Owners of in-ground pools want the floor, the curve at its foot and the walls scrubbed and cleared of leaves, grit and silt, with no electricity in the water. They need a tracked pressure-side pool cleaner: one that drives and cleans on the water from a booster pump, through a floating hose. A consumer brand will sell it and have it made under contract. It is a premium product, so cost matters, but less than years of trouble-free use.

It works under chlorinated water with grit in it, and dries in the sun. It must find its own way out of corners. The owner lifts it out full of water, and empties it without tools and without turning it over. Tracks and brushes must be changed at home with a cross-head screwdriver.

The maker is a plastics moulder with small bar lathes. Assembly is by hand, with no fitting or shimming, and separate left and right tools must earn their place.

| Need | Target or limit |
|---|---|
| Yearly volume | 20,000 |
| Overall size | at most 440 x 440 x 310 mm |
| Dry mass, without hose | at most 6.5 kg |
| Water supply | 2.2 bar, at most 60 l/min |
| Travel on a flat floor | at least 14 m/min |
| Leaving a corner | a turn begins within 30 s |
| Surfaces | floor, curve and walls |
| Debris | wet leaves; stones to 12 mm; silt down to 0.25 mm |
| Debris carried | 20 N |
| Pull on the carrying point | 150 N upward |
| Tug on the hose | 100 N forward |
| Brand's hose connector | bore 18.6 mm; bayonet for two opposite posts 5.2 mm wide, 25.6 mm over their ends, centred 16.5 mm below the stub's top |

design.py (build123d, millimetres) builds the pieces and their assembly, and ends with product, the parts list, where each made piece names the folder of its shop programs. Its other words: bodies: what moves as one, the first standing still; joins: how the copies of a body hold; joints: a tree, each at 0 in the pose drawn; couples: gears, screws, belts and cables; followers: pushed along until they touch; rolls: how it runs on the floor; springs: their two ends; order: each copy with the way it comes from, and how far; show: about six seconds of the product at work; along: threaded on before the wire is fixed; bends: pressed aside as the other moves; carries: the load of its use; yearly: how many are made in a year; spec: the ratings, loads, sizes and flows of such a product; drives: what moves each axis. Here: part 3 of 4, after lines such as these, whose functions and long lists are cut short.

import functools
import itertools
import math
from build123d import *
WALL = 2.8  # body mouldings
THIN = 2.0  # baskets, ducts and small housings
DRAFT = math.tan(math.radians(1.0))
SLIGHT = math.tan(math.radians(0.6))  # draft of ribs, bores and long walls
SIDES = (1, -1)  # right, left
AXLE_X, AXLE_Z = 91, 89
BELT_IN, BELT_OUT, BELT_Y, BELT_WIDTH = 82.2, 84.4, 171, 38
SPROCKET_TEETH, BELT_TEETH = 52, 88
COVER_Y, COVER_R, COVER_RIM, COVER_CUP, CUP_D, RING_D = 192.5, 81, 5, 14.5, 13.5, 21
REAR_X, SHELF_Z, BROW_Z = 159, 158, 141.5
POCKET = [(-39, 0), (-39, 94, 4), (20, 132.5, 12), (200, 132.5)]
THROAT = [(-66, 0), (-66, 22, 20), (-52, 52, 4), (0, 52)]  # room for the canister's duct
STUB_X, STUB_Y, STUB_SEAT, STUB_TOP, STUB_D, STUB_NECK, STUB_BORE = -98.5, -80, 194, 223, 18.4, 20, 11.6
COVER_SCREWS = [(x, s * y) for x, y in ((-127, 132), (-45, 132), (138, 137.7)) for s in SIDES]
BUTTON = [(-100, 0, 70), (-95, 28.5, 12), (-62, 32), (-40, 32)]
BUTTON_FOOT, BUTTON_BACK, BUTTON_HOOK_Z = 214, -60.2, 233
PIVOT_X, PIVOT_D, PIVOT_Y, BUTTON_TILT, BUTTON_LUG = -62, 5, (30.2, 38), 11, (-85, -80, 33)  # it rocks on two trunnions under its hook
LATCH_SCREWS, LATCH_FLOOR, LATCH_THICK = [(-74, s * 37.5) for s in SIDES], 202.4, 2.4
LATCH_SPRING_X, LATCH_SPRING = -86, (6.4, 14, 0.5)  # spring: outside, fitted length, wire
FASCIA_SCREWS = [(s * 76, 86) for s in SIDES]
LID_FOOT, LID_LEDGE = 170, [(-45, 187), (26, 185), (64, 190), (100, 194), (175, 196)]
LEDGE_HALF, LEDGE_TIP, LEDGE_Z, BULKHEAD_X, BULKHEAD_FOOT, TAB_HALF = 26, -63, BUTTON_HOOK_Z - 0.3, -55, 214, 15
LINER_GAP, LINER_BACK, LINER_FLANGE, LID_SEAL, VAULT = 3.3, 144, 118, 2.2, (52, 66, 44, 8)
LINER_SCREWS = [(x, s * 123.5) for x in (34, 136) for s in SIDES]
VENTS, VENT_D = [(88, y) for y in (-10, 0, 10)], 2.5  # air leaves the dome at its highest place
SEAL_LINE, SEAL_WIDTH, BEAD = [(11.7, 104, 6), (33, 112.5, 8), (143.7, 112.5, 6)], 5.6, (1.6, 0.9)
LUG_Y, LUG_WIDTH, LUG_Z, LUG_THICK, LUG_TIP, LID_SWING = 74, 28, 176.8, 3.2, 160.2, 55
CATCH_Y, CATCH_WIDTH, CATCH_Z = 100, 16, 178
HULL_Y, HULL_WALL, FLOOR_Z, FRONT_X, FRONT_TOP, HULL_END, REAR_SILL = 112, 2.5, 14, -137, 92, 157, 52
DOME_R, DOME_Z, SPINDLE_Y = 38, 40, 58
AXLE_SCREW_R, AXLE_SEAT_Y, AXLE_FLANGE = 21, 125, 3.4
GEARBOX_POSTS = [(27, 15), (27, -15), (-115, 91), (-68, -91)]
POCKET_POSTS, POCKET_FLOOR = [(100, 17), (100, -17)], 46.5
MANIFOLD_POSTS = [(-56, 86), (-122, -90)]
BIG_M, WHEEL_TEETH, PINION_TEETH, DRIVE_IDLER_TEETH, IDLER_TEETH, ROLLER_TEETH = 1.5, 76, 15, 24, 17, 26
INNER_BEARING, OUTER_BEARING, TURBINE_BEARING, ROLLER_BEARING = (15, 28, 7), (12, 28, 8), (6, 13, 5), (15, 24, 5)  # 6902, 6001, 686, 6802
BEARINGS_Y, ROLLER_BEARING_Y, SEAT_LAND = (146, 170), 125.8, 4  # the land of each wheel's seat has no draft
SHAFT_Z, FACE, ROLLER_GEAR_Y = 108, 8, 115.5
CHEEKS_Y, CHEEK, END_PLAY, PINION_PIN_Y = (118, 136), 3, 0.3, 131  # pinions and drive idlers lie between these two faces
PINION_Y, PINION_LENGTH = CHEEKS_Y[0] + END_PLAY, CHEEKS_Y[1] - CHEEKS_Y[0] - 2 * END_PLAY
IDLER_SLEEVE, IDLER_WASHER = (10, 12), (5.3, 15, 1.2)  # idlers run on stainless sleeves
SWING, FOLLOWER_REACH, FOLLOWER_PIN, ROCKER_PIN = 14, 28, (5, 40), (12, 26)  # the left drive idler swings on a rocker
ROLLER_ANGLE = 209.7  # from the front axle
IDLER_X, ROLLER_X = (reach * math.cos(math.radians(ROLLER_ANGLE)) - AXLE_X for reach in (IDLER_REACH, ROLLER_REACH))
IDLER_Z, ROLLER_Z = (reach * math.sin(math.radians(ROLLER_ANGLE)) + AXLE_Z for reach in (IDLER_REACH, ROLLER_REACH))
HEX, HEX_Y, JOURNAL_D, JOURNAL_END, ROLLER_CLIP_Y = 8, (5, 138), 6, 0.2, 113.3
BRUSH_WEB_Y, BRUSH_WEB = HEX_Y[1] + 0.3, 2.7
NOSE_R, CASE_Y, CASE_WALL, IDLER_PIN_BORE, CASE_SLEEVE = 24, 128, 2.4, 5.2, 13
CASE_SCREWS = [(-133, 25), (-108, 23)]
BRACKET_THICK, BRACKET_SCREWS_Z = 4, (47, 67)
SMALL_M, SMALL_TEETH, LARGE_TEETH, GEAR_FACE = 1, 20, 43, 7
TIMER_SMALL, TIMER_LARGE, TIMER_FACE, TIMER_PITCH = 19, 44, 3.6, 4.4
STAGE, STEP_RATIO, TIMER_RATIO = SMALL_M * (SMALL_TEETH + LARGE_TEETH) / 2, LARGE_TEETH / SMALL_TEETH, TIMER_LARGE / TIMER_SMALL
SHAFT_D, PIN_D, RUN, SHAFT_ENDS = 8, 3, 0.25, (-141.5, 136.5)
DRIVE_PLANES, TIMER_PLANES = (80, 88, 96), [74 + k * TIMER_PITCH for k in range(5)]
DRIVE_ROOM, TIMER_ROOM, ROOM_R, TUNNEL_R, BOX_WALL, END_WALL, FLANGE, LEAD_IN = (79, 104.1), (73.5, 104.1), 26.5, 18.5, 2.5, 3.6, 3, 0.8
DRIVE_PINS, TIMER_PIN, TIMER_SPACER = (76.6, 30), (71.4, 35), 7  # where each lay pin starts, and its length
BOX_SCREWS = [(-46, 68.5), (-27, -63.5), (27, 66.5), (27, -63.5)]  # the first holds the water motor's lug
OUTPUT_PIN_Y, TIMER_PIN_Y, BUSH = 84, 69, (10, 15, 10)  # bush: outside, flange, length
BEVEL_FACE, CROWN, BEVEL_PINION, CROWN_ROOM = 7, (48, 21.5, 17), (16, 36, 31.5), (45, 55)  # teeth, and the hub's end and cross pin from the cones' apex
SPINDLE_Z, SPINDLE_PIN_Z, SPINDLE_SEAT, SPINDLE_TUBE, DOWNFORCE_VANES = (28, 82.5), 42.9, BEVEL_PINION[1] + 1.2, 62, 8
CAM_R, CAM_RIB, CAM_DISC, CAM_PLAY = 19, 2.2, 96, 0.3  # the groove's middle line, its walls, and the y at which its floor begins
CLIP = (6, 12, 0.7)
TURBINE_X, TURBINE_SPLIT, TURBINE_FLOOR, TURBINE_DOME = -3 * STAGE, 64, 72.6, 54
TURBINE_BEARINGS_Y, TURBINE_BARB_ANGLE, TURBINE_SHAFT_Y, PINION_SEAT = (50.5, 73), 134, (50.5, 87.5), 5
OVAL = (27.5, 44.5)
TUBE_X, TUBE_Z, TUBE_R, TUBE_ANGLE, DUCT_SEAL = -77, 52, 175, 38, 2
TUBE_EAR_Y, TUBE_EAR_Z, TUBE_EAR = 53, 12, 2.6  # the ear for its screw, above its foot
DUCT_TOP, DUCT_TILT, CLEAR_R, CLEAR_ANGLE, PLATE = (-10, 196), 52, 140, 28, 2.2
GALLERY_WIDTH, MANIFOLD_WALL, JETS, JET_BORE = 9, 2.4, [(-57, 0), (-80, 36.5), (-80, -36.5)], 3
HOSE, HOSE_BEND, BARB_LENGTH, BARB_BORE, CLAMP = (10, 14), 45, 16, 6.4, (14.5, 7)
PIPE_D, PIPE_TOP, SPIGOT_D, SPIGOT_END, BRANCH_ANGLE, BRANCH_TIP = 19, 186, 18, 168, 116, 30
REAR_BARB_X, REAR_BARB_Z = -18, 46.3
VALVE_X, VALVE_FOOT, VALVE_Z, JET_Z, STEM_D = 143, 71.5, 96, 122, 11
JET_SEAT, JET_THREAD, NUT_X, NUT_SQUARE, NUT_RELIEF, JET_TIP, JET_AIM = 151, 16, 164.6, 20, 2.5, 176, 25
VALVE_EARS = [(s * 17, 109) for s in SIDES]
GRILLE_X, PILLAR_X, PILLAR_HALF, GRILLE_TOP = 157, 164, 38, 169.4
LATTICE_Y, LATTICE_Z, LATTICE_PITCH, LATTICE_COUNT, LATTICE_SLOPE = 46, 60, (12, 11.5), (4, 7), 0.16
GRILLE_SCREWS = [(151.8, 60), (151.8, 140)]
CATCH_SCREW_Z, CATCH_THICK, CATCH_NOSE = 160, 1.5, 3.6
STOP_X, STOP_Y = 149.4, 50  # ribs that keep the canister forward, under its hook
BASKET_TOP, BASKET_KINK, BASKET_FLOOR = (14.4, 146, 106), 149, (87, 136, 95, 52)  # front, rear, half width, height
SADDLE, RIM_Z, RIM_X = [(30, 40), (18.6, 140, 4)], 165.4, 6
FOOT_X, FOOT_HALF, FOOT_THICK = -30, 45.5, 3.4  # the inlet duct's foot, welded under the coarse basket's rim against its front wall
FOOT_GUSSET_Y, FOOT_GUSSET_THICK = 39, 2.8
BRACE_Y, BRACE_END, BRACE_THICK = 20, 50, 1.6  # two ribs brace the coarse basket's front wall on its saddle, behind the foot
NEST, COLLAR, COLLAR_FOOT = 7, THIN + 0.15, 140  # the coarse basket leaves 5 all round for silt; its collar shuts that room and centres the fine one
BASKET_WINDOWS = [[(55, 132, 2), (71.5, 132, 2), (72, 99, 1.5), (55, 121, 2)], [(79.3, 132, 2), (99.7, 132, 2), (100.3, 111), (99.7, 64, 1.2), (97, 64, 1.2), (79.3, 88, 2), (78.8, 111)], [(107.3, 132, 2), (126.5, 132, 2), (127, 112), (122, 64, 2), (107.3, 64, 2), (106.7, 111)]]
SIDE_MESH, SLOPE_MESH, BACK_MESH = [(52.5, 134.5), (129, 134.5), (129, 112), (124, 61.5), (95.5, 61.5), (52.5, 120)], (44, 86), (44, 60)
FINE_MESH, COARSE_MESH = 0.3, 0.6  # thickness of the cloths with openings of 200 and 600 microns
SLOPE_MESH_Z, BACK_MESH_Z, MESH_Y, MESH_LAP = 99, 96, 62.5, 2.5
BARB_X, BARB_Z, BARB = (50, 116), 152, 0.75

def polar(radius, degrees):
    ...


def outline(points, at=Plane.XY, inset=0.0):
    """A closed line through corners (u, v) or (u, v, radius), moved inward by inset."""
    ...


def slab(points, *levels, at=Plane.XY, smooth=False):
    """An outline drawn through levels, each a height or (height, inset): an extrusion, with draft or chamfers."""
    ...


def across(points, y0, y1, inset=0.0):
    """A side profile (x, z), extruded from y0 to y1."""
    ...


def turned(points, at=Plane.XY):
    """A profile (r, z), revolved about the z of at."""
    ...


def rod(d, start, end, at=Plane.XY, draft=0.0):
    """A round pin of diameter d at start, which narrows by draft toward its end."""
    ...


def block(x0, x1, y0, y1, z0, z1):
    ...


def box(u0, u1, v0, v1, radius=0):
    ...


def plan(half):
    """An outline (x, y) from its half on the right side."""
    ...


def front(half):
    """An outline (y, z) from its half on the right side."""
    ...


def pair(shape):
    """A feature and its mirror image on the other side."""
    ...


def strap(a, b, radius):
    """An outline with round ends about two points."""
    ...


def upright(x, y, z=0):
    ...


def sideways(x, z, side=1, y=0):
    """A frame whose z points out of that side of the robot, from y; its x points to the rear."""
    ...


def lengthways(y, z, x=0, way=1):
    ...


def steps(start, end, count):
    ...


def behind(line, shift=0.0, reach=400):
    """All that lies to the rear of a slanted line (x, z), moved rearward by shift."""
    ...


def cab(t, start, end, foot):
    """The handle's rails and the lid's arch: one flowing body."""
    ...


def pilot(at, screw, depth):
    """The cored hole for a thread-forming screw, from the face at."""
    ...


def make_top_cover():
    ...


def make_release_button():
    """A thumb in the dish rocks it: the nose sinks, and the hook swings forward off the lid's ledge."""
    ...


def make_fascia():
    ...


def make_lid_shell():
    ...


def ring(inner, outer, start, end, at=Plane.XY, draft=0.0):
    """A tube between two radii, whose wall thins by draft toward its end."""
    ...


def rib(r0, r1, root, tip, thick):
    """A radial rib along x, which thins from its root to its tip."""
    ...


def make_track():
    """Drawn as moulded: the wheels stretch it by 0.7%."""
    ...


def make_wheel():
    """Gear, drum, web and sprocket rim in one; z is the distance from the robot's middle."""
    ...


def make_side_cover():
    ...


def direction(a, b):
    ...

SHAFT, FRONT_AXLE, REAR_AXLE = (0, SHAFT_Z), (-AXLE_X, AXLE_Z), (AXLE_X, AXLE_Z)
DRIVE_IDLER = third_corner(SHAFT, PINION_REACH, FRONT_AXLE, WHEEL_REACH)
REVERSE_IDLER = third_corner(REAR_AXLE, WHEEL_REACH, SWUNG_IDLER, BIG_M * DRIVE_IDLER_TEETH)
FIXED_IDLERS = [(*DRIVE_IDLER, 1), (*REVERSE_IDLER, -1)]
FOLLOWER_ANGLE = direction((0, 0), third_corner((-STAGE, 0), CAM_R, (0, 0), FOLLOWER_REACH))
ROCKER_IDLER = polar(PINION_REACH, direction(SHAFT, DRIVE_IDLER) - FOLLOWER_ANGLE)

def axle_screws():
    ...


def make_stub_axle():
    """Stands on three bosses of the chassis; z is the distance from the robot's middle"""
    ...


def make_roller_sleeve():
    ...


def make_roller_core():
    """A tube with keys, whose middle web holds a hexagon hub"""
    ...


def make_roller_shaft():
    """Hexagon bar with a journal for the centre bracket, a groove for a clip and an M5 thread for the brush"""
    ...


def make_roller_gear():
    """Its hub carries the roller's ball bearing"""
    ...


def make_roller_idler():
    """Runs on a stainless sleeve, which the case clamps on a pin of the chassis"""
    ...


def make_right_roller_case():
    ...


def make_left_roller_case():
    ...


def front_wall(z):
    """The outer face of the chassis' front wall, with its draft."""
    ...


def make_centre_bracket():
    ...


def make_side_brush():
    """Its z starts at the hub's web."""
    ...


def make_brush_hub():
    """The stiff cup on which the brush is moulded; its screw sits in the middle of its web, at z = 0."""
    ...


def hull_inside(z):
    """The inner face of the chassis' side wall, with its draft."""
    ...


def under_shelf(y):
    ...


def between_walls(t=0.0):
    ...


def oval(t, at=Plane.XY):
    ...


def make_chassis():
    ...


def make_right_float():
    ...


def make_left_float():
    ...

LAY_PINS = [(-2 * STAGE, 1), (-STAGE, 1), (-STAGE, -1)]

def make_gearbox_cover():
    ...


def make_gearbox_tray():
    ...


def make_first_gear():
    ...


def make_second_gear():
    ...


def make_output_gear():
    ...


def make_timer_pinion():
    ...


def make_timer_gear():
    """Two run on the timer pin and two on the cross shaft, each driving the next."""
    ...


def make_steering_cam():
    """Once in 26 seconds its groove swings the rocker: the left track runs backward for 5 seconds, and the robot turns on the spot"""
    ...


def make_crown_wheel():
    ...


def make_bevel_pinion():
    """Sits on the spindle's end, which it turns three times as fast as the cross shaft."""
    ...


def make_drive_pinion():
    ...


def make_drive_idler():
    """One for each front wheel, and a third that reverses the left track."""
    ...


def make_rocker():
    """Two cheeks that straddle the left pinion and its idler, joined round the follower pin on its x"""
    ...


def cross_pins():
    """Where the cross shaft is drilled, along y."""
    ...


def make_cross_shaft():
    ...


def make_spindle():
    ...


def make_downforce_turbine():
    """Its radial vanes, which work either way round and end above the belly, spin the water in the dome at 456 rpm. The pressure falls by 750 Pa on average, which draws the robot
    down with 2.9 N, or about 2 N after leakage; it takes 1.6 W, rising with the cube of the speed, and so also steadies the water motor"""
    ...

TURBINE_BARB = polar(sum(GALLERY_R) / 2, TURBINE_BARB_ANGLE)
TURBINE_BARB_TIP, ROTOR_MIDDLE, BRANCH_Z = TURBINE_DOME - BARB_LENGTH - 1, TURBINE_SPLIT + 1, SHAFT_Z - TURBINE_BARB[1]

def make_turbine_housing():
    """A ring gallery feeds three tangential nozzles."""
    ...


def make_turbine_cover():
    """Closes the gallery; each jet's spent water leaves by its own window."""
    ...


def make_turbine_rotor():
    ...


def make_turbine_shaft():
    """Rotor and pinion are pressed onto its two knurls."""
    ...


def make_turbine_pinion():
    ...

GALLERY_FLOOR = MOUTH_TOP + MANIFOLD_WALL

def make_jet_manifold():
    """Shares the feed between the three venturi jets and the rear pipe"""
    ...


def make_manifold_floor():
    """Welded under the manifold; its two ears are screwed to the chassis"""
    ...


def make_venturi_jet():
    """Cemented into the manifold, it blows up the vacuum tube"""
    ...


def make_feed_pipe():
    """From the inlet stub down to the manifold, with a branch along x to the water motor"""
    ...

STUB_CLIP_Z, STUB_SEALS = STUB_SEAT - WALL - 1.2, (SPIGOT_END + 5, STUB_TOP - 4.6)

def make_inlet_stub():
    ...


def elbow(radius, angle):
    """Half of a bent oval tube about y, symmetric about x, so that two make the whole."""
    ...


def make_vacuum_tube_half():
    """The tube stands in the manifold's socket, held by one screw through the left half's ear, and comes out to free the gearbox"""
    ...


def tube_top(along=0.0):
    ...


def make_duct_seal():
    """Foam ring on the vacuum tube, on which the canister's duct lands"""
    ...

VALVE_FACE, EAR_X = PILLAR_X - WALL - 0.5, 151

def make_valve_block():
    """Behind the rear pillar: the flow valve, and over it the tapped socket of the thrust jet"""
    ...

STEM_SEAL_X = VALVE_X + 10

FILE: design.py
def make_flow_valve():
    """A plug cock with a slotted head; z points to the rear."""
    start, radius, seal, shoulder = -6.9, STEM_D / 2, STEM_SEAL_X - VALVE_X, VALVE_FACE + 0.3 - VALVE_X
    end = PILLAR_X - VALVE_X + 0.6
    with BuildPart() as stem:
        add(turned([(2.5, start), (radius - 0.4, start), (radius, start + 0.4), (radius, seal - 1), (4.5, seal - 1), (4.5, seal + 1), (radius, seal + 1), (radius, shoulder), (4.3, shoulder), (4.3, end, 0.6), (0, end), (0, end - 4.5), (2.2, end - 4.5)]))
        add(rod(6, -8, 8, lengthways(0, 0)), mode=Mode.SUBTRACT)
        add(block(-5, 5, -0.8, 0.8, end - 2, end + 1), mode=Mode.SUBTRACT)
    return stem.part


JET_FLANGE = (JET_SEAT + 1.2, JET_SEAT + 3.4)


def jet_outlet():
    return Plane((0, 0, JET_TIP - 6.5)).rotated((0, JET_AIM, 0))


def thrust_jet_blank():
    low, high = JET_FLANGE
    body = turned([(2.7, low), (6.8, low), (6.8, high), (4.63, high), (4.4, JET_TIP, 1), (0, JET_TIP), (0, JET_TIP - 4.6), (2.45, JET_TIP - 4.6)])
    return body.cut(rod(14, 4.2, 12, jet_outlet()))


def make_thrust_jet():
    """Its outlet leans toward its own x, which the owner turns to aim the thrust."""
    with BuildPart() as jet:
        add(thrust_jet_blank())
        add(rod(3, 0, 10, jet_outlet()), mode=Mode.SUBTRACT)
    return jet.part


def make_jet_nut():
    """Square gland nut, M16 x 1.5, which squeezes the jet's flange on its seal."""
    start, radius = JET_FLANGE[1], JET_THREAD / 2
    with BuildPart() as nut:
        add(turned([(4.75, start), (7, start), (7, start + 1.4), (radius, start + 2.4), (radius, NUT_X - NUT_RELIEF), (radius - 1.1, NUT_X - NUT_RELIEF), (radius - 1.1, NUT_X), (4.88, NUT_X)]))
        add(slab(box(-NUT_SQUARE / 2, NUT_SQUARE / 2, -NUT_SQUARE / 2, NUT_SQUARE / 2, 3), (NUT_X, 0), (NUT_X + 4.6, 0.1)))
        add(rod(9.76, NUT_X, NUT_X + 6, draft=-SLIGHT), mode=Mode.SUBTRACT)
    return nut.part


# ---------------------------------------------------------------- rear grille, canister pocket and latches

def pillar(t):
    return slab(front([(PILLAR_HALF + 7, 30), (PILLAR_HALF + 2, 190)]), (GRILLE_X - 2 - t * 1.5, t - 1), (PILLAR_X - t, t + 10), at=Plane.YZ)


def lattice_corner(i, k, gap=(0, 0)):
    y = LATTICE_Y + i * LATTICE_PITCH[0] + gap[0]
    return y, LATTICE_Z + k * LATTICE_PITCH[1] + (y - LATTICE_Y) * LATTICE_SLOPE + gap[1]


def grille_pilots(side):
    return [pilot(Plane((x, side * hull_inside(z), z), z_dir=(0, -side, 0)), 4.2, 11) for x, z in GRILLE_SCREWS]


def make_rear_grille():
    low, (columns, rows) = REAR_SILL + 0.3, LATTICE_COUNT
    sides = [(hull_inside(low) - 0.2, low), (hull_inside(SHELF_Z) - 0.2, SHELF_Z + 0.3), (POCKET[-1][1] - 0.5, SHELF_Z + 0.3), (POCKET[-1][1] - 0.5, GRILLE_TOP)]
    with BuildPart() as grille:
        add(slab(front(sides), GRILLE_X - WALL, GRILLE_X, at=Plane.YZ))
        add(pillar(0) & slab(box(-99, 99, low, GRILLE_TOP), (GRILLE_X - 1, 0), (PILLAR_X + 1, 0.2), at=Plane.YZ))
        add(pillar(WALL), mode=Mode.SUBTRACT)
        add([hole for i in range(columns + 1) for k in range(rows + 1) if i < columns or 0 < k < rows - 1 for hole in pair(slab([lattice_corner(i + a, k + b, (1.3 - 2.6 * a, 1.3 - 2.6 * b)) for a, b in ((0, 0), (1, 0), (1, 1), (0, 1))], GRILLE_X - 4, GRILLE_X + 1, at=Plane.YZ))], mode=Mode.SUBTRACT)
        add([louvre for k in range(1, rows + 1) for louvre in pair(slab([lattice_corner(i, k, (0, dz)) for i, dz in ((0, -1), (columns + 1, -1), (columns + 1, 1), (0, 1))], (GRILLE_X - 0.5, 0), (GRILLE_X + 4, 0.2), at=Plane.YZ))])
        add(slab(box(-19, 19, VALVE_Z - 16, JET_Z + 18, 5), PILLAR_X + 1, (PILLAR_X - 0.5, 0.4), at=Plane.YZ), mode=Mode.SUBTRACT)
        add([rod(21.6, 155, 170, lengthways(0, JET_Z)), rod(9, 155, 170, lengthways(0, VALVE_Z))], mode=Mode.SUBTRACT)
        # Stops for the baskets' rims, with a lead-in
        stop = slab(box(STOP_Y - 0.9, STOP_Y + 0.9, SHELF_Z - 1, GRILLE_TOP - 0.1), (GRILLE_X - 2, 0), (STOP_X, 0.1), at=Plane.YZ)
        add(pair(stop & behind([(STOP_X, RIM_Z + 1.2), (STOP_X + 2, GRILLE_TOP)])))
        # Bosses for the valve block, the catches and the chassis' screws
        add([rod(7.2, EAR_X, PILLAR_X - 1.5, lengthways(y, z), -SLIGHT) for y, z in VALVE_EARS] + [rod(7.4, GRILLE_X - 1, GRILLE_X + 6.5, lengthways(s * CATCH_Y, CATCH_SCREW_Z), SLIGHT) for s in SIDES])
        add([pilot(lengthways(y, z, EAR_X), 3.5, 10.6) for y, z in VALVE_EARS] + [pilot(lengthways(s * CATCH_Y, CATCH_SCREW_Z, GRILLE_X - WALL), 3.5, 10) for s in SIDES], mode=Mode.SUBTRACT)
        for s in SIDES:
            add([slab([(x - 4.2, z - 4, 3.9), (GRILLE_X - 1, z - 4.2), (GRILLE_X - 1, z + 4.2), (x - 4.2, z + 4, 3.9)], -s * (hull_inside(z - 4) - 0.02), -s * (hull_inside(z) - 12), at=Plane.XZ) for x, z in GRILLE_SCREWS])
            add(grille_pilots(s), mode=Mode.SUBTRACT)
    return grille.part


def strip(line, thick, half):
    """A bent strip along a line (x, z), thickened to its left, across the middle."""
    spots = [Vector(*p) for p in line]
    ways = [(b - a).normalized() for a, b in zip(spots, spots[1:])]
    other = [p + Vector(-a.Y - b.Y, a.X + b.X) * (thick / (1 + a.dot(b))) for p, a, b in zip(spots, ways[:1] + ways, ways + ways[-1:])]
    return across(list(line) + [(p.X, p.Y) for p in other[::-1]], -half, half)


def catch_line():
    x = GRILLE_X - WALL
    return [(x, CATCH_SCREW_Z - 6), (x, CATCH_Z - 1.7), (x + CATCH_NOSE, CATCH_Z + 2), (x + CATCH_NOSE, CATCH_Z + 3.3), (x - 0.2, CATCH_Z + 8)]


def make_rear_catch():
    """A leaf whose nose clicks 1.8 deep into the lid's rear skirt."""
    with BuildPart() as catch:
        add(strip(catch_line(), CATCH_THICK, CATCH_WIDTH / 2))
        add(rod(3.9, 140, 160, lengthways(0, CATCH_SCREW_Z)), mode=Mode.SUBTRACT)
    return catch.part


def make_latch_bracket():
    """Cradles the button's trunnions, seats its spring and stops its nose"""
    (x, y), low, stop_x = LATCH_SCREWS[0], LATCH_FLOOR - LATCH_THICK, BUTTON[0][0] + 1.2
    stop = BUTTON_FOOT - (PIVOT_X - BUTTON[0][0] - 0.3) * math.sin(math.radians(BUTTON_TILT))
    with BuildPart() as bracket:
        add(slab(plan([(stop_x - 1.6, 6, 2), (-90, 24, 8), (x - 5, y + 6, 4), (PIVOT_X + 4.6, y + 6, 2), (PIVOT_X + 4.6, PIVOT_Y[0] + 2.4), (THROAT[1][0] - 2, THROAT[1][1] + 6, 3)]), low, LATCH_FLOOR))
        add(pair(slab(box(PIVOT_X - 4.4, PIVOT_X + 4.4, PIVOT_Y[1] - 2.2, PIVOT_Y[1] + 0.4), (low + 1, 0), (BUTTON_FOOT, 0.14))))
        add(rod(PIVOT_D + 0.2, -y - 2, y + 2, sideways(PIVOT_X, BUTTON_FOOT)), mode=Mode.SUBTRACT)
        add(slab(box(stop_x - 1.2, stop_x + 1.2, -4, 4), (low + 1, 0), (stop, 0.08)))
        add(ring(1.2, 2.55, low + 1, LATCH_FLOOR + 3, upright(LATCH_SPRING_X, 0), DRAFT))
        add([rod(3.9, low - 1, LATCH_FLOOR + 1, upright(*spot)) for spot in LATCH_SCREWS], mode=Mode.SUBTRACT)
    return bracket.part


def slope_x(z, t):
    """The baskets' sloping front, moved in by t."""
    return BASKET_TOP[0] + (BASKET_KINK - z) * 0.75 + 1.25 * t


def pocket_line():
    deck_z = SHAFT_Z + ROOM_R + BOX_WALL + 0.05
    return [(-25, SHELF_Z - 1), (-24, deck_z), (slope_x(deck_z, -4.6), deck_z), (slope_x(POCKET_FLOOR, -4.6), POCKET_FLOOR), (BASKET_TOP[1] - 1, POCKET_FLOOR)]


def valve_hump(t):
    return slab([(110, -20, 8), (170, -20), (170, 20), (110, 20, 8)], (POCKET_FLOOR + 1 - t, t), (JET_Z + 9 - t / 2, t + 4.5), (JET_Z + 14 - t, t + 7.5))


def hump_cap(t):
    return slab(box(126, 138, -7, 7, 3), (JET_Z + 11, t), (JET_Z + 16.5 - t, t + 0.4))


def pocket_notch():
    return slab(box(-60, -4, -50, 50, 14), (130, 0), (SHELF_Z + 1, -0.6))


def make_canister_pocket():
    """Keeps the water that leaves the baskets away from the drive."""
    with BuildPart() as pocket:
        add(strip(pocket_line(), 2.6, 120) & between_walls(-0.4))
        add([valve_hump(0) & block(0, BASKET_TOP[1] - 1, -50, 50, 0, 200), hump_cap(0)])
        add([valve_hump(2.4), hump_cap(2.4), pocket_notch(), *(rod(4.6, POCKET_FLOOR - 1, POCKET_FLOOR + 4, upright(x, y)) for x, y in POCKET_POSTS)], mode=Mode.SUBTRACT)
    return pocket.part


# ---------------------------------------------------------------- canister

def basket_walls(z, t):
    """Front, rear and half width of a basket at that height, moved in by t."""
    share = max((BASKET_KINK - z) / (BASKET_KINK - BASKET_FLOOR[3]), (BASKET_KINK - z) / 1000)
    front_x = slope_x(z, t) if z <= BASKET_KINK else slope_x(BASKET_KINK, t) + (BASKET_KINK - z) * DRAFT
    return front_x, BASKET_TOP[1] - t + (BASKET_FLOOR[1] - BASKET_TOP[1]) * share * (1 + (share < 0)), BASKET_TOP[2] - t + (BASKET_FLOOR[2] - BASKET_TOP[2]) * share * (1 + (share < 0))


def saddle(t):
    return slab(front(SADDLE), (-50, -t), (200, -t), at=Plane.YZ)


def saddle_y(z, t):
    (y0, z0), (y1, z1, _) = SADDLE
    lean = (y0 - y1) / (z1 - z0)
    return y0 - lean * (z - z0) + t * math.hypot(1, lean)


def basket_form(t, top, coarse=False):
    """Two pockets with a saddle between them, moved in by t; the coarse basket is smaller under its collar."""
    low, high = (NEST + t, COLLAR + t) if coarse else (t, t)
    levels = [(z, low, 9 + 2 * coarse - low) for z in (BASKET_FLOOR[3] + low, COLLAR_FOOT)[:1 + coarse]] + [(z, high, 9 - high) for z in (BASKET_KINK, top)]
    walls = [(z, radius, *basket_walls(z, inset)) for z, inset, radius in levels]
    return Solid.make_loft([outline(box(x0, x1, -y, y, radius), upright(0, 0, z)) for z, radius, x0, x1, y in walls], ruled=True).cut(saddle(low))


def mesh_frames(t, thick):
    """Where the mesh panels lie, sunk flush into the inner faces of the basket at t."""
    frames, t = {"side": [], "slope": [], "back": []}, t + THIN
    for s in SIDES:
        for wall, way in ((lambda z: basket_walls(z, t)[2], -1), (lambda z: saddle_y(z, t), 1)):
            up = Vector(0, s * (wall(110) - wall(100)), 10).normalized()
            frame = Plane(Vector(0, s * wall(100), 100) - up * 100, x_dir=(1, 0, 0), z_dir=Vector(1, 0, 0).cross(up))
            frames["side"].append(frame.offset(-thick) if frame.z_dir.Y * s * way > 0 else frame)
        frames["slope"].append(Plane((slope_x(SLOPE_MESH_Z, t), s * MESH_Y, SLOPE_MESH_Z), x_dir=(0, 1, 0), z_dir=(0.8, 0, 0.6)).offset(-thick))
        frames["back"].append(Plane((basket_walls(BACK_MESH_Z, t)[1], s * MESH_Y, BACK_MESH_Z), x_dir=(0, 1, 0), z_dir=(-10, 0, basket_walls(110, t)[1] - basket_walls(100, t)[1])).offset(-thick))
    return frames


def mesh_outlines():
    return {"side": SIDE_MESH, "slope": panel(SLOPE_MESH), "back": panel(BACK_MESH)}


def mesh_inserts(t, thick):
    """The eight panels that lie on the mould's core, and round whose edges the frame is moulded."""
    return [frame * slab(mesh_outlines()[kind], 0, thick) for kind, frames in mesh_frames(t, thick).items() for frame in frames]


def panel(size, lap=0.0):
    return box(-size[0] / 2 + lap, size[0] / 2 - lap, -size[1] / 2 + lap, size[1] / 2 - lap, 3)


def basket_windows(t):
    cuts = [across(window, -130, 130) for window in BASKET_WINDOWS]
    for s in SIDES:
        x, half = slope_x(SLOPE_MESH_Z, t + THIN), (SLOPE_MESH[0] / 2 - MESH_LAP, (SLOPE_MESH[1] / 2 - MESH_LAP) * 0.6)
        cuts.append(slab(box(x - half[1], x + half[1], s * MESH_Y - half[0], s * MESH_Y + half[0], 2), 40, 146) & across([(slope_x(z, t + d), z) for z, d in ((40, -1), (40, THIN + 0.4), (146, THIN + 0.4), (146, -1))], -130, 130))
        cuts.append(slab(panel(BACK_MESH, MESH_LAP), 126, 160, at=Plane((0, s * MESH_Y, BACK_MESH_Z), x_dir=(0, 1, 0), z_dir=(1, 0, 0))))
    return cuts


def visor_line():
    return [(-15, 143), (-11, 151), (-4, 156.4), (4, SHELF_Z), (12, SHELF_Z)]


def make_fine_basket():
    rim = SHELF_Z + 2.2
    with BuildPart() as basket:
        add(basket_form(0, rim))
        add(slab(plan([(10, 100, 4), (34, 116, 8), (149, 116, 6)]), SHELF_Z, rim))
        add(strip(visor_line(), 2.2, 120) & slab(plan([(-20, 90), (14, 98)]), (130, 0), (170, 0.8)))
        add(slab(box(-40, 9.9, -50, 50, 22), (130, 0), (170, -0.8)), mode=Mode.SUBTRACT)
        add([basket_form(THIN, rim + 1), *basket_windows(0)], mode=Mode.SUBTRACT)
        add(mesh_inserts(0, FINE_MESH), mode=Mode.SUBTRACT)
        add([block(x - 5.5, x + 5.5, -130, 130, BARB_Z - 0.2, BARB_Z + 4.1) for x in BARB_X], mode=Mode.SUBTRACT)
    return basket.part


def lug_profile():
    post, top = LINER_BACK + 2.8, LUG_Z + LUG_THICK
    return [(post, RIM_Z + 1), (post + 2.9, RIM_Z + 1), (post + 3, LUG_Z, 1.2), (LUG_TIP, LUG_Z), (LUG_TIP, top - 1.6), (LUG_TIP - 2.5, top), (post + 0.15, top, 1.5)]


def make_coarse_basket():
    rim, wall, (wide, high) = RIM_Z + 2.2, basket_walls(BARB_Z + 4, THIN)[2], BEAD
    ahead, low = basket_walls(rim, COLLAR + THIN)[0], BASKET_KINK - THIN
    brace = rib(RIM_X, BRACE_END, low, rim, BRACE_THICK) & across([(RIM_X, low), (BRACE_END, low), (ahead + 3, rim - 1), (RIM_X, rim - 1)], -THIN, THIN)
    with BuildPart() as basket:
        add(basket_form(0, rim, True))
        add(slab(plan([(RIM_X, 106, 4), (32, 117, 8), (149.2, 117, 6)]), RIM_Z, rim))
        # A narrow bead presses into the lid's gasket, with about 25 N in all
        add(slab(plan(SEAL_LINE), (rim, -wide / 2), (rim + high, 0.3 - wide / 2)).cut(slab(plan(SEAL_LINE), (rim, wide / 2), (rim + high, wide / 2 - 0.3))))
        # Barbs click into the fine basket, whose rim stops under the ribs
        add([part for x in BARB_X for part in pair(slab([(wall - 1, BARB_Z), (wall - 0.4, BARB_Z), (wall + BARB, BARB_Z + 3.2), (wall + BARB, BARB_Z + 4), (wall - 1, BARB_Z + 4)], x - 5, x + 5, at=Plane.YZ))])
        add([part for x in BARB_X for part in pair(slab(box(x - 0.8, x + 0.8, wall - 1, 113), SHELF_Z + 2.2, RIM_Z + 0.5))])
        # The lugs reach right through the lid's skirt and are its hinge; the liner's flange, ahead of their posts, keeps them in
        add(pair(across(lug_profile(), LUG_Y - LUG_WIDTH / 2, LUG_Y + LUG_WIDTH / 2)))
        add([basket_form(THIN, rim + 1, True).cut(*pair(Pos(0, BRACE_Y) * brace)), *basket_windows(NEST)], mode=Mode.SUBTRACT)
        add(mesh_inserts(NEST, COARSE_MESH), mode=Mode.SUBTRACT)
    return basket.part


def make_mesh(kind, thick):
    with BuildPart() as mesh:
        add(slab(mesh_outlines()[kind], 0, thick))
    return mesh.part


def duct_top(along=0.0):
    return Plane((DUCT_TOP[0], 0, DUCT_TOP[1])).rotated((0, DUCT_TILT, 0)).offset(along)


def duct_frame():
    """The inlet duct's own frame: z runs from the vacuum tube to the liner."""
    start = tube_top(DUCT_SEAL).origin
    return Plane(start, x_dir=Vector(0, 1, 0).cross(duct_top().origin - start), z_dir=duct_top().origin - start)


def make_inlet_duct():
    """The coarse basket's length of the vacuum tube, with a gusseted foot under its rim and two cheeks for the latch."""
    own = duct_frame().location.inverse()
    ends = [own * (plane * block(-99, 99, -99, 99, 0, 99 * way)) for plane, way in ((tube_top(DUCT_SEAL), -1), (duct_top(), 1))]
    foot = slab(plan([(FOOT_X, FOOT_HALF), (basket_walls(RIM_Z, COLLAR)[0], FOOT_HALF - 1, 2)]), RIM_Z - FOOT_THICK, RIM_Z)
    over_foot = own * block(-99, RIM_X - 0.2, -99, 99, RIM_Z - 1, 300)
    with BuildPart() as duct:
        add(Solid.make_loft([oval(THIN + 0.3, Plane.XY.offset(-3)), oval(THIN - 0.4, Plane.XY.offset(58))], ruled=True))
        add(pair((Pos(0, FOOT_GUSSET_Y) * rib(0, 50, 0, 58, FOOT_GUSSET_THICK) & over_foot).solid()))
        add(pair(slab([(-OVAL[0] - THIN - 1, TAB_HALF - 2.4), (-24, TAB_HALF - 2.4), (-24, TAB_HALF), (-OVAL[0] - THIN - 1, TAB_HALF)], (-3, 0), (22, 0.25))))
        add(ends, mode=Mode.SUBTRACT)
        add(own * foot)
        add(Solid.make_loft([oval(0.3, Plane.XY.offset(-4)), oval(-0.4, Plane.XY.offset(59))], ruled=True), mode=Mode.SUBTRACT)
    return duct.part


def latch_line():
    on_cheeks = [duct_frame().from_local_coords((-OVAL[0] - THIN - 1 + 0.01 * (z + 3), 0, z)) for z in (5, 20)]
    x = BULKHEAD_X + 2.5 + 1.5
    knee = on_cheeks[0] + (on_cheeks[1] - on_cheeks[0]) * ((x - on_cheeks[0].X) / (on_cheeks[1].X - on_cheeks[0].X))
    return [(on_cheeks[0].X, on_cheeks[0].Z), (x, knee.Z), (x, BULKHEAD_FOOT + 7)]


def make_basket_latch():
    """A ribbed tab whose barb clicks into the lid's bulkhead; a thumb presses it to open the canister."""
    x, foot = BULKHEAD_X + 2.5, latch_line()[0][1]
    with BuildPart() as latch:
        add(strip(latch_line(), 1.5, TAB_HALF))
        add(across([(x + 0.5, BULKHEAD_FOOT + 3.05), (x - 1.8, BULKHEAD_FOOT + 3.05), (x - 1.8, BULKHEAD_FOOT + 3.8), (x + 0.5, BULKHEAD_FOOT + 7)], -TAB_HALF, TAB_HALF))
        add([rib for z in steps(200, 209, 4) for rib in pair(across([(x + 0.5, z - 0.8), (x - 0.3, z - 0.6), (x - 0.3, z + 0.6), (x + 0.5, z + 0.8)], 2, TAB_HALF - 2))])
        add(slab(strap((0, foot - 5), (0, foot + 6), 2.2), (-65, -0.2), (-45, 0.2), at=Plane.YZ), mode=Mode.SUBTRACT)
    return latch.part


def make_lid_seal():
    """Foam gasket under the liner, into which the coarse basket's bead sinks by a third"""
    with BuildPart() as seal:
        add(slab(plan(SEAL_LINE), (0, -SEAL_WIDTH / 2), (LID_SEAL, -SEAL_WIDTH / 2)))
        add(slab(plan(SEAL_LINE), (-1, SEAL_WIDTH / 2), (LID_SEAL + 1, SEAL_WIDTH / 2)), mode=Mode.SUBTRACT)
    return seal.part


@functools.cache
def liner_form(t):
    """The clear dome inside the lid, with a vault that shows in the top window."""
    x, long, wide, high = VAULT
    slope = Plane((x, 0, 253.5 - t)).rotated((0, -8.5, 0))
    vault = Solid.make_loft([outline(box(-long, long - 2, -wide, wide, 26), slope.offset(z), inset + t * 0.6) for z, inset in ((-30, -1.5), (-4, 1), (2, 6), (high - 2, 14), (high, 24))])
    back = slab(box(-90, LINER_BACK, -140, 140), (LID_FOOT - 6, t - 0.1), (280, t + 2))
    return (cab(LINER_GAP + t, -76, 170, LID_FOOT - 3 - t) & back).fuse(vault).clean().solid()


def beyond_plate(along):
    return duct_top(along) * block(-300, 300, -300, 300, 0, 400) & block(-300, 300, -300, 300, LID_FOOT, 400)


def make_clear_liner():
    with BuildPart() as liner:
        add(liner_form(0))
        add(slab(plan([(0, 104), (27, LINER_FLANGE), (LINER_BACK + 2.4, LINER_FLANGE, 5)]), LID_FOOT, LID_FOOT + 2.2))
        add([slab(strap((x, y), (x, y - math.copysign(8, y)), 4.6), LID_FOOT, LID_FOOT + 2.2) for x, y in LINER_SCREWS])
        add([liner_form(2.2), *(rod(3.9, LID_FOOT - 1, LID_FOOT + 3, upright(x, y)) for x, y in LINER_SCREWS)], mode=Mode.SUBTRACT)
        add([rod(VENT_D, 255, 275, upright(x, y)) for x, y in VENTS], mode=Mode.SUBTRACT)
        add(beyond_plate(PLATE), mode=Mode.INTERSECT)
    return liner.part


def make_liner_front():
    """The clear wall that closes the liner, in its own frame, with the oval mouth of the duct."""
    with BuildPart() as wall:
        add(duct_top().location.inverse() * (liner_form(0) & beyond_plate(0)))
        add(block(-200, 200, -200, 200, 0, PLATE), mode=Mode.INTERSECT)
        add(Solid.extrude(Face(oval(-0.3, Plane.XY.offset(-1))), (0, 0, 5)), mode=Mode.SUBTRACT)
    return wall.part


def make_clear_duct_half():
    with BuildPart() as half:
        add(elbow(CLEAR_R, CLEAR_ANGLE))
    return half.part


# ---------------------------------------------------------------- springs and bought parts

def coil(outer, length, wire):
    with BuildPart() as spring:
        add(ring(outer / 2 - wire, outer / 2, 0, length))
    return spring.part


def make_latch_spring():
    return coil(*LATCH_SPRING)


def pan_screw(d, length, head, height, tip):
    """A pan head with a cross recess; tip is the point's (diameter, length)."""
    wing = slab([(-0.28 * head, height + 0.1), (-0.08 * head, 0.35 * height), (0.08 * head, 0.35 * height), (0.28 * head, height + 0.1)], -0.06 * head, 0.06 * head, at=Plane.XZ)
    with BuildPart() as screw:
        add(turned([(0, -length), (tip[0] / 2, -length), (d / 2, tip[1] - length), (d / 2, 0), (head / 2, 0), (head / 2, 0.6 * height, 0.2 * head), (0.32 * head, height), (0, height)]))
        add([wing, wing.rotate(Axis.Z, 90)], mode=Mode.SUBTRACT)
    return screw.part


def make_tapping_screw(d, length):
    return pan_screw(d, length, 1.9 * d, 0.83 * d, (0.2 * d, 0.8 * d))


def make_machine_screw(d, length):
    """ISO 7045"""
    return pan_screw(d, length, *{4: (8, 3.1), 5: (9.5, 3.7)}[d], (0.77 * d, 0.12 * d))


def make_sleeve(bore_d, outside, length):
    with BuildPart() as sleeve:
        Cylinder(outside / 2, length, align=(Align.CENTER, Align.CENTER, Align.MIN))
        Hole(bore_d / 2)
    return sleeve.part


def make_bearing_rings(bore_d, outside, width):
    race = bore_d + 0.32 * (outside - bore_d)
    return make_sleeve(bore_d, race, width), make_sleeve(race + 0.2, outside, width)


def make_dowel(d, length):
    """ISO 2338"""
    with BuildPart() as dowel:
        Cylinder(d / 2, length, align=(Align.CENTER, Align.CENTER, Align.MIN))
        chamfer(dowel.edges().filter_by(GeomType.CIRCLE), d / 10)
    return dowel.part


def make_bush():
    """As sold: 0.06 over the size of its H7 seat."""
    outside, flange, length = BUSH
    with BuildPart() as bush:
        add(turned([(SHAFT_D / 2 + 0.03, 1 - length), (outside / 2 - 0.45, 1 - length), (outside / 2 + 0.03, 1.8 - length), (outside / 2 + 0.03, 0), (flange / 2, 0), (flange / 2, 1), (SHAFT_D / 2 + 0.03, 1)]))
    return bush.part

def make_e_clip():
    """DIN 6799"""
    groove, outside, thick = CLIP
    with BuildPart() as clip:
        with BuildSketch():
            Circle(outside / 2)
            Circle(groove / 2, mode=Mode.SUBTRACT)
            Polygon((0, -2.4), (outside, -3.1), (outside, 3.1), (0, 2.4), align=None, mode=Mode.SUBTRACT)
        extrude(amount=thick)
    return clip.part


def make_circlip():
    """DIN 471, 20 x 1.2"""
    inner, width, lug, gap = 9.5, 2.6, 4, 3.6
    with BuildPart() as clip:
        with BuildSketch():
            with Locations((0, 0.2 * width)):
                Circle(inner + 0.8 * width)
            Rectangle(gap + 2 * lug, inner + lug - 0.6, align=(Align.CENTER, Align.MAX))
            Circle(inner, mode=Mode.SUBTRACT)
            Rectangle(gap, 2 * inner, align=(Align.CENTER, Align.MAX), mode=Mode.SUBTRACT)
            with Locations(*[(s * (gap + lug) / 2, -10.9) for s in SIDES]):
                Circle(1, mode=Mode.SUBTRACT)
        extrude(amount=1.2)
    return clip.part


def make_o_ring(bore_d, cord):
    with BuildPart() as seal:
        Torus((bore_d + cord) / 2, cord / 2)
    return seal.part


def hose(*points):
    with BuildPart() as tube:
        with BuildLine() as path:
            FilletPolyline(*points, radius=HOSE_BEND)
        with BuildSketch(Plane(points[0], z_dir=Vector(points[1]) - Vector(points[0]))):
            Circle(HOSE[1] / 2)
            Circle(HOSE[0] / 2, mode=Mode.SUBTRACT)
        sweep(path=path.line)
    return tube.part


def barb_tips():
    """The tip of each hose tail, with z toward its root: feed pipe, water motor, manifold, valve block."""
    branch = Vector(*polar(1, BRANCH_ANGLE))
    return [Plane(Vector(STUB_X, STUB_Y, BRANCH_Z) + branch * BRANCH_TIP, x_dir=(0, 0, 1), z_dir=-branch), Plane((TURBINE_X + TURBINE_BARB[0], TURBINE_BARB_TIP, BRANCH_Z), x_dir=(0, 0, -1), z_dir=(0, 1, 0)),
            lengthways(0, REAR_BARB_Z, REAR_BARB_X, -1), Plane((VALVE_X, 0, VALVE_FOOT), x_dir=(0, 1, 0), z_dir=(0, 0, 1))]


def make_motor_hose():
    start, end = barb_tips()[:2]
    corner = start.offset((end.origin.X - start.origin.X) / start.z_dir.X)
    return hose(*(tuple(at.origin) for at in (start.offset(BARB_LENGTH - 1), corner, end.offset(BARB_LENGTH - 1))))


def make_rear_hose():
    """It dips under the canister's pocket."""
    low = VALVE_FOOT - HOSE_BEND - 0.5
    return hose((REAR_BARB_X - BARB_LENGTH + 1, 0, REAR_BARB_Z), (8, 0, REAR_BARB_Z), (62, 0, low), (VALVE_X, 0, low), (VALVE_X, 0, VALVE_FOOT + BARB_LENGTH - 1))


def make_ear_clamp():
    outside, width = CLAMP
    with BuildPart() as clamp:
        with BuildSketch():
            Circle(outside / 2)
            with Locations((outside / 2, 0)):
                RectangleRounded(5, 6, 1)
            Circle(outside / 2 - 0.6, mode=Mode.SUBTRACT)
            with Locations((outside / 2 + 1, 0)):
                Rectangle(1.6, 4.6, mode=Mode.SUBTRACT)
        extrude(amount=width)
    return clamp.part


# ---------------------------------------------------------------- where the pieces stand

def at_side(x, z, side, y=0.0, turn=0.0):
    """A place on an axis across the robot, turned from the rear toward the top."""
    return sideways(x, z, side, y).location * Rot(0, 0, -side * turn)


def facing(x, y, z, way):
    """A screw's place: its head looks that way."""
    return Plane((x, y, z), z_dir=way).location


def meshed(turn, teeth, toward, other_teeth):
    """The turn of a gear that lies in the direction toward from a gear at that turn."""
    return toward + 180 - (0.5 - (toward - turn) * teeth / 360) * 360 / other_teeth


DRIVE_IDLER_TURN = meshed(0, PINION_TEETH, direction(SHAFT, DRIVE_IDLER), DRIVE_IDLER_TEETH)
WHEEL_TURN = min((meshed(DRIVE_IDLER_TURN, DRIVE_IDLER_TEETH, direction(DRIVE_IDLER, FRONT_AXLE), WHEEL_TEETH) + k * 360 / WHEEL_TEETH for k in range(WHEEL_TEETH // 4)), key=lambda turn: abs(math.remainder(turn, 360 / SPROCKET_TEETH)))
REVERSE_TURN = meshed(WHEEL_TURN, WHEEL_TEETH, direction(REAR_AXLE, REVERSE_IDLER), DRIVE_IDLER_TEETH)
IDLER_TURN = meshed(WHEEL_TURN, WHEEL_TEETH, ROLLER_ANGLE, IDLER_TEETH)
ROLLER_TURN = meshed(IDLER_TURN, IDLER_TEETH, ROLLER_ANGLE, ROLLER_TEETH) % (360 / ROLLER_TEETH) + 9 * 360 / ROLLER_TEETH
SECOND_TURN = meshed(0, LARGE_TEETH, 180, SMALL_TEETH)
FIRST_TURN = meshed(SECOND_TURN, LARGE_TEETH, 180, SMALL_TEETH)
ROTOR_TURN = meshed(FIRST_TURN, LARGE_TEETH, 180, SMALL_TEETH)
TIMER_TURNS = list(itertools.accumulate((180, 0, 180, 0, 180), lambda turn, toward: meshed(turn, TIMER_SMALL, toward, TIMER_LARGE) % (360 / TIMER_LARGE), initial=0))[1:]
CAM_TURN = TIMER_TURNS[4] + 180
AXLES = [(x, s) for s in SIDES for x in (-AXLE_X, AXLE_X)]  # right front, right rear, left front, left rear
UP, DOWN, AHEAD, ASTERN = (0, 0, 1), (0, 0, -1), (-1, 0, 0), (1, 0, 0)


def on_spindle(side, z=0.0):
    return Pos(0, side * SPINDLE_Y, z) * Rot(0, 0, 180 / BEVEL_PINION[0])


def on_roller(side, y=0.0):
    return at_side(ROLLER_X, ROLLER_Z, side, y, ROLLER_TURN)


def through(place, length):
    """A cross pin along the x of that place."""
    return place * Rot(0, 90, 0) * Pos(0, 0, -length / 2)


def inside_front(y, z):
    return facing(2 * FRONT_X + 2.4 - front_wall(z), y, z, ASTERN)


def on_rocker(spot=(0, 0), y=0.0):
    return at_side(0, SHAFT_Z, -1, y, FOLLOWER_ANGLE) * Pos(*spot)


def mesh_copies(kind, t, thick):
    mesh = make_mesh(kind, thick)
    return [frame.location * mesh for frame in mesh_frames(t, thick)[kind]]


if __name__ == "__main__":
    wheel, stub_axle, track, side_cover = make_wheel(), make_stub_axle(), make_track(), make_side_cover()
    roller_sleeve, roller_core, roller_shaft, roller_gear, roller_idler = make_roller_sleeve(), make_roller_core(), make_roller_shaft(), make_roller_gear(), make_roller_idler()
    side_brush, brush_hub, timer_gear, drive_pinion, drive_idler = make_side_brush(), make_brush_hub(), make_timer_gear(), make_drive_pinion(), make_drive_idler()
    spindle, downforce_turbine, venturi_jet, tube_half, duct_half = make_spindle(), make_downforce_turbine(), make_venturi_jet(), make_vacuum_tube_half(), make_clear_duct_half()
    crown_wheel, bevel_pinion, rear_catch = make_crown_wheel(), make_bevel_pinion(), make_rear_catch()
    inner_bearing, outer_bearing, turbine_bearing, roller_bearing = (make_bearing_rings(*size) for size in (INNER_BEARING, OUTER_BEARING, TURBINE_BEARING, ROLLER_BEARING))
    small_screw, short_screw, screw, long_screw, cover_screw = (make_tapping_screw(*size) for size in ((3.5, 9.5), (4.2, 13), (4.2, 16), (4.2, 25), (6.3, 19)))
    brush_screw, spindle_screw, bush, e_clip, ear_clamp, stub_seal = make_machine_screw(5, 12), make_machine_screw(4, 8), make_bush(), make_e_clip(), make_ear_clamp(), make_o_ring(15, 2)
    lay_pin, gear_pin, idler_washer = make_dowel(SHAFT_D, DRIVE_PINS[1]), make_dowel(PIN_D, 12), make_sleeve(*IDLER_WASHER)
    case_sleeve, idler_sleeve = make_sleeve(*IDLER_SLEEVE, CASE_SLEEVE), make_sleeve(*IDLER_SLEEVE, CHEEKS_Y[1] - HULL_Y)
    assembly = Compound(children=[
        Location() * make_chassis(),  # Chassis-1
        Location() * make_top_cover(),  # Top cover-1
        *[facing(x, y, under_shelf(y), DOWN) * long_screw for x, y in COVER_SCREWS],  # Top cover screw
        Location() * make_right_float(),  # Right float-1
        Location() * make_left_float(),  # Left float-1
        Location() * make_fascia(),  # Fascia-1
        *[inside_front(y, z) * screw for y, z in FASCIA_SCREWS],  # Fascia screw
        Location() * make_release_button(),  # Release button-1
        Location() * make_latch_bracket(),  # Latch bracket-1
        *[facing(x, y, LATCH_FLOOR - LATCH_THICK, DOWN) * small_screw for x, y in LATCH_SCREWS],  # Button screw
        Pos(LATCH_SPRING_X, 0, LATCH_FLOOR) * make_latch_spring(),  # Latch spring-1
        Location() * make_rear_grille(),  # Rear grille-1
        *[at_side(x, z, s, HULL_Y) * short_screw for s in SIDES for x, z in GRILLE_SCREWS],  # Grille screw
        *[Pos(0, s * CATCH_Y, 0) * rear_catch for s in SIDES],  # Rear catch
        *[facing(GRILLE_X - WALL - CATCH_THICK, s * CATCH_Y, CATCH_SCREW_Z, AHEAD) * small_screw for s in SIDES],  # Catch screw
        Location() * make_canister_pocket(),  # Canister pocket-1
        *[facing(x, y, POCKET_FLOOR + 2.6, UP) * short_screw for x, y in POCKET_POSTS],  # Pocket screw

        *[at_side(x, AXLE_Z, s) * stub_axle for x, s in AXLES],  # Stub axle
        *[at_side(x, AXLE_Z, s, AXLE_SEAT_Y + AXLE_FLANGE) * Pos(*spot) * screw for x, s in AXLES for spot in axle_screws()],  # Axle screw
        *[at_side(x, AXLE_Z, s, 0, WHEEL_TURN) * wheel for x, s in AXLES],  # Wheel
        *[at_side(x, AXLE_Z, s, BEARINGS_Y[0]) * inner_bearing[0] for x, s in AXLES],  # Inboard bearing inner ring
        *[at_side(x, AXLE_Z, s, BEARINGS_Y[0]) * inner_bearing[1] for x, s in AXLES],  # Inboard bearing outer ring
        *[at_side(x, AXLE_Z, s, BEARINGS_Y[1]) * outer_bearing[0] for x, s in AXLES],  # Outboard bearing inner ring
        *[at_side(x, AXLE_Z, s, BEARINGS_Y[1]) * outer_bearing[1] for x, s in AXLES],  # Outboard bearing outer ring
        *[at_side(0, AXLE_Z, s, BELT_Y) * track for s in SIDES],  # Track
        *[at_side(0, AXLE_Z, s, COVER_Y) * side_cover for s in SIDES],  # Side cover
        *[at_side(x, AXLE_Z, s, COVER_Y - COVER_CUP + 3) * cover_screw for x, s in AXLES],  # Side cover screw

        Location() * make_centre_bracket(),  # Centre bracket-1
        *[inside_front(0, z) * short_screw for z in BRACKET_SCREWS_Z],  # Bracket screw
        *[on_roller(s) * Rot(0, 0, -60 * s) * roller_sleeve for s in SIDES],  # Roller sleeve
        *[on_roller(s) * Rot(0, 0, -60 * s) * roller_core for s in SIDES],  # Roller core
        *[on_roller(s) * roller_shaft for s in SIDES],  # Roller shaft
        *[on_roller(s, ROLLER_CLIP_Y) * e_clip for s in SIDES],  # Roller clip
        *[on_roller(s) * roller_gear for s in SIDES],  # Roller gear
        *[at_side(IDLER_X, IDLER_Z, s, 0, IDLER_TURN) * roller_idler for s in SIDES],  # Roller idler
        *[at_side(IDLER_X, IDLER_Z, s, HULL_Y) * case_sleeve for s in SIDES],  # Case sleeve
        *[on_roller(s, ROLLER_BEARING_Y) * roller_bearing[0] for s in SIDES],  # Roller bearing inner ring
        *[on_roller(s, ROLLER_BEARING_Y) * roller_bearing[1] for s in SIDES],  # Roller bearing outer ring
        Location() * make_right_roller_case(),  # Right roller case-1
        Location() * make_left_roller_case(),  # Left roller case-1
        *[at_side(x, z, s, CASE_Y) * screw for s in SIDES for x, z in CASE_SCREWS],  # Case screw
        *[on_roller(s, BRUSH_WEB_Y) * brush_hub for s in SIDES],  # Brush hub
        *[on_roller(s, BRUSH_WEB_Y) * side_brush for s in SIDES],  # Side brush
        *[on_roller(s, BRUSH_WEB_Y + BRUSH_WEB) * brush_screw for s in SIDES],  # Brush screw

        Pos(0, 0, SHAFT_Z) * make_gearbox_tray(),  # Gearbox tray-1
        Pos(0, 0, SHAFT_Z) * make_gearbox_cover(),  # Gearbox cover-1
        *[facing(x, y, SHAFT_Z + FLANGE, UP) * short_screw for x, y in BOX_SCREWS],  # Gearbox screw
        *[facing(x, y, SHAFT_Z + FLANGE, UP) * screw for x, y in GEARBOX_POSTS],  # Mounting screw
        at_side(TURBINE_X, SHAFT_Z, 1) * make_turbine_housing(),  # Turbine housing-1
        at_side(TURBINE_X, SHAFT_Z, 1) * make_turbine_cover(),  # Turbine cover-1
        *[at_side(TURBINE_X, SHAFT_Z, 1, y) * turbine_bearing[0] for y in TURBINE_BEARINGS_Y],  # Turbine bearing inner ring
        *[at_side(TURBINE_X, SHAFT_Z, 1, y) * turbine_bearing[1] for y in TURBINE_BEARINGS_Y],  # Turbine bearing outer ring
        at_side(TURBINE_X, SHAFT_Z, 1) * make_turbine_rotor(),  # Turbine rotor-1
        at_side(TURBINE_X, SHAFT_Z, 1) * make_turbine_shaft(),  # Turbine shaft-1
        at_side(TURBINE_X, SHAFT_Z, 1, DRIVE_PLANES[0], ROTOR_TURN) * make_turbine_pinion(),  # Turbine pinion-1
        at_side(-2 * STAGE, SHAFT_Z, 1, DRIVE_PLANES[0], FIRST_TURN) * make_first_gear(),  # First gear-1
        at_side(-STAGE, SHAFT_Z, 1, DRIVE_PLANES[1], SECOND_TURN) * make_second_gear(),  # Second gear-1
        *[at_side(x, SHAFT_Z, -1, y, turn) * timer_gear for x, y, turn in zip((-STAGE, 0) * 2, TIMER_PLANES, TIMER_TURNS)],  # Timer gear
        *[at_side(x, SHAFT_Z, s, DRIVE_PINS[0]) * lay_pin for x, s in LAY_PINS[:2]],  # Lay pin
        at_side(-STAGE, SHAFT_Z, -1, TIMER_PIN[0]) * make_dowel(SHAFT_D, TIMER_PIN[1]),  # Timer pin-1
        at_side(0, SHAFT_Z, -1, TIMER_PLANES[3] + 2 * TIMER_PITCH) * make_sleeve(8.4, 12, TIMER_SPACER),  # Timer spacer-1
        at_side(-STAGE, SHAFT_Z, -1, TIMER_PLANES[4], CAM_TURN) * make_steering_cam(),  # Steering cam-1
        at_side(0, SHAFT_Z, 1) * make_cross_shaft(),  # Cross shaft-1
        *[at_side(0, SHAFT_Z, -s, -DRIVE_ROOM[1]) * bush for s in SIDES],  # Shaft bush
        at_side(0, SHAFT_Z, 1, DRIVE_PLANES[2]) * make_output_gear(),  # Output gear-1
        at_side(0, SHAFT_Z, -1, TIMER_PLANES[0]) * make_timer_pinion(),  # Timer pinion-1
        *[at_side(0, SHAFT_Z, s, SPINDLE_Y) * crown_wheel for s in SIDES],  # Crown wheel
        *[through(at_side(0, SHAFT_Z, 1, y), 12) * gear_pin for y in cross_pins()],  # Gear pin
        *[at_side(0, SHAFT_Z, s, PINION_Y) * drive_pinion for s in SIDES],  # Drive pinion
        *[at_side(*DRIVE_IDLER, s, PINION_Y, DRIVE_IDLER_TURN) * drive_idler for s in SIDES],  # Drive idler
        at_side(*REVERSE_IDLER, -1, PINION_Y, REVERSE_TURN) * drive_idler,  # Drive idler-3
        *[at_side(x, z, s, HULL_Y) * idler_sleeve for x, z, s in FIXED_IDLERS],  # Idler sleeve
        *[at_side(x, z, s, CHEEKS_Y[1]) * idler_washer for x, z, s in FIXED_IDLERS],  # Idler washer
        *[at_side(x, z, s, CHEEKS_Y[1] + IDLER_WASHER[2]) * screw for x, z, s in FIXED_IDLERS],  # Idler screw
        on_rocker() * make_rocker(),  # Rocker-1
        on_rocker(ROCKER_IDLER, (sum(CHEEKS_Y) - ROCKER_PIN[1]) / 2) * make_dowel(*ROCKER_PIN),  # Rocker pin-1
        on_rocker((FOLLOWER_REACH, 0), CAM_DISC + CAM_RIB + 0.7) * make_dowel(*FOLLOWER_PIN),  # Follower pin-1
        *[on_spindle(s) * spindle for s in SIDES],  # Spindle
        *[on_spindle(s, SHAFT_Z) * bevel_pinion for s in SIDES],  # Bevel pinion
        *[through(on_spindle(s, z), 12) * gear_pin for s in SIDES for z in (SHAFT_Z - BEVEL_PINION[2], SPINDLE_PIN_Z)],  # Spindle pin
        *[facing(0, s * SPINDLE_Y, SHAFT_Z - depth, way) * bush for s in SIDES for depth, way in ((SPINDLE_SEAT, UP), (SPINDLE_TUBE, DOWN))],  # Spindle bush
        *[on_spindle(s) * downforce_turbine for s in SIDES],  # Downforce turbine
        *[facing(0, s * SPINDLE_Y, SPINDLE_Z[0] - 3, DOWN) * spindle_screw for s in SIDES],  # Spindle screw

        Pos(STUB_X, STUB_Y) * make_inlet_stub(),  # Inlet stub-1
        *[Pos(STUB_X, STUB_Y, z) * stub_seal for z in STUB_SEALS],  # Stub seal
        Pos(STUB_X, STUB_Y, STUB_CLIP_Z) * make_circlip(),  # Stub circlip-1
        Pos(STUB_X, STUB_Y) * Rot(0, 0, BRANCH_ANGLE) * make_feed_pipe(),  # Feed pipe-1
        Location() * make_jet_manifold(),  # Jet manifold-1
        Location() * make_manifold_floor(),  # Manifold floor-1
        *[facing(x, y, GALLERY_FLOOR, UP) * short_screw for x, y in MANIFOLD_POSTS],  # Manifold screw
        *[Pos(x, y, TUBE_Z) * venturi_jet for x, y in JETS],  # Venturi jet
        *[Pos(TUBE_X + TUBE_R, 0, TUBE_Z) * Rot(0, TUBE_ANGLE / 2, 0) * Rot(turn, 0, 0) * tube_half for turn in (0, 180)],  # Vacuum tube half
        facing(TUBE_X, -TUBE_EAR_Y, TUBE_Z + TUBE_EAR_Z + TUBE_EAR, UP) * short_screw,  # Tube screw-1
        tube_top().location * make_duct_seal(),  # Duct seal-1
        Location() * make_motor_hose(),  # Motor hose-1
        Location() * make_rear_hose(),  # Rear hose-1
        *[tip.offset(5.5).location * ear_clamp for tip in barb_tips()],  # Hose clamp
        Location() * make_valve_block(),  # Valve block-1
        *[facing(EAR_X - 2.6, y, z, AHEAD) * small_screw for y, z in VALVE_EARS],  # Valve screw
        lengthways(0, VALVE_Z, VALVE_X).location * Rot(0, 0, 90) * make_flow_valve(),  # Flow valve-1
        lengthways(0, VALVE_Z, STEM_SEAL_X).location * make_o_ring(9, 1.5),  # Valve seal-1
        lengthways(0, JET_Z).location * make_thrust_jet(),  # Thrust jet-1
        lengthways(0, JET_Z, JET_SEAT + 0.6).location * make_o_ring(10, 1.5),  # Jet seal-1
        lengthways(0, JET_Z).location * make_jet_nut(),  # Jet nut-1

        Location() * make_lid_shell(),  # Lid shell-1
        Location() * make_clear_liner(),  # Clear liner-1
        *[facing(x, y, LID_FOOT, DOWN) * small_screw for x, y in LINER_SCREWS],  # Liner screw
        duct_top().location * make_liner_front(),  # Liner front-1
        *[duct_top(PLATE).location * Pos(CLEAR_R, 0, 0) * Rot(0, CLEAR_ANGLE / 2, 0) * Rot(turn, 0, 0) * duct_half for turn in (0, 180)],  # Clear duct half
        Pos(0, 0, LID_FOOT - LID_SEAL) * make_lid_seal(),  # Lid seal-1
        Location() * make_coarse_basket(),  # Coarse basket-1
        duct_frame().location * make_inlet_duct(),  # Inlet duct-1
        Location() * make_basket_latch(),  # Basket latch-1
        Location() * make_fine_basket(),  # Fine basket-1
        *mesh_copies("side", 0, FINE_MESH),  # Fine side mesh
        *mesh_copies("slope", 0, FINE_MESH),  # Fine slope mesh
        *mesh_copies("back", 0, FINE_MESH),  # Fine back mesh
        *mesh_copies("side", NEST, COARSE_MESH),  # Coarse side mesh
        *mesh_copies("slope", NEST, COARSE_MESH),  # Coarse slope mesh
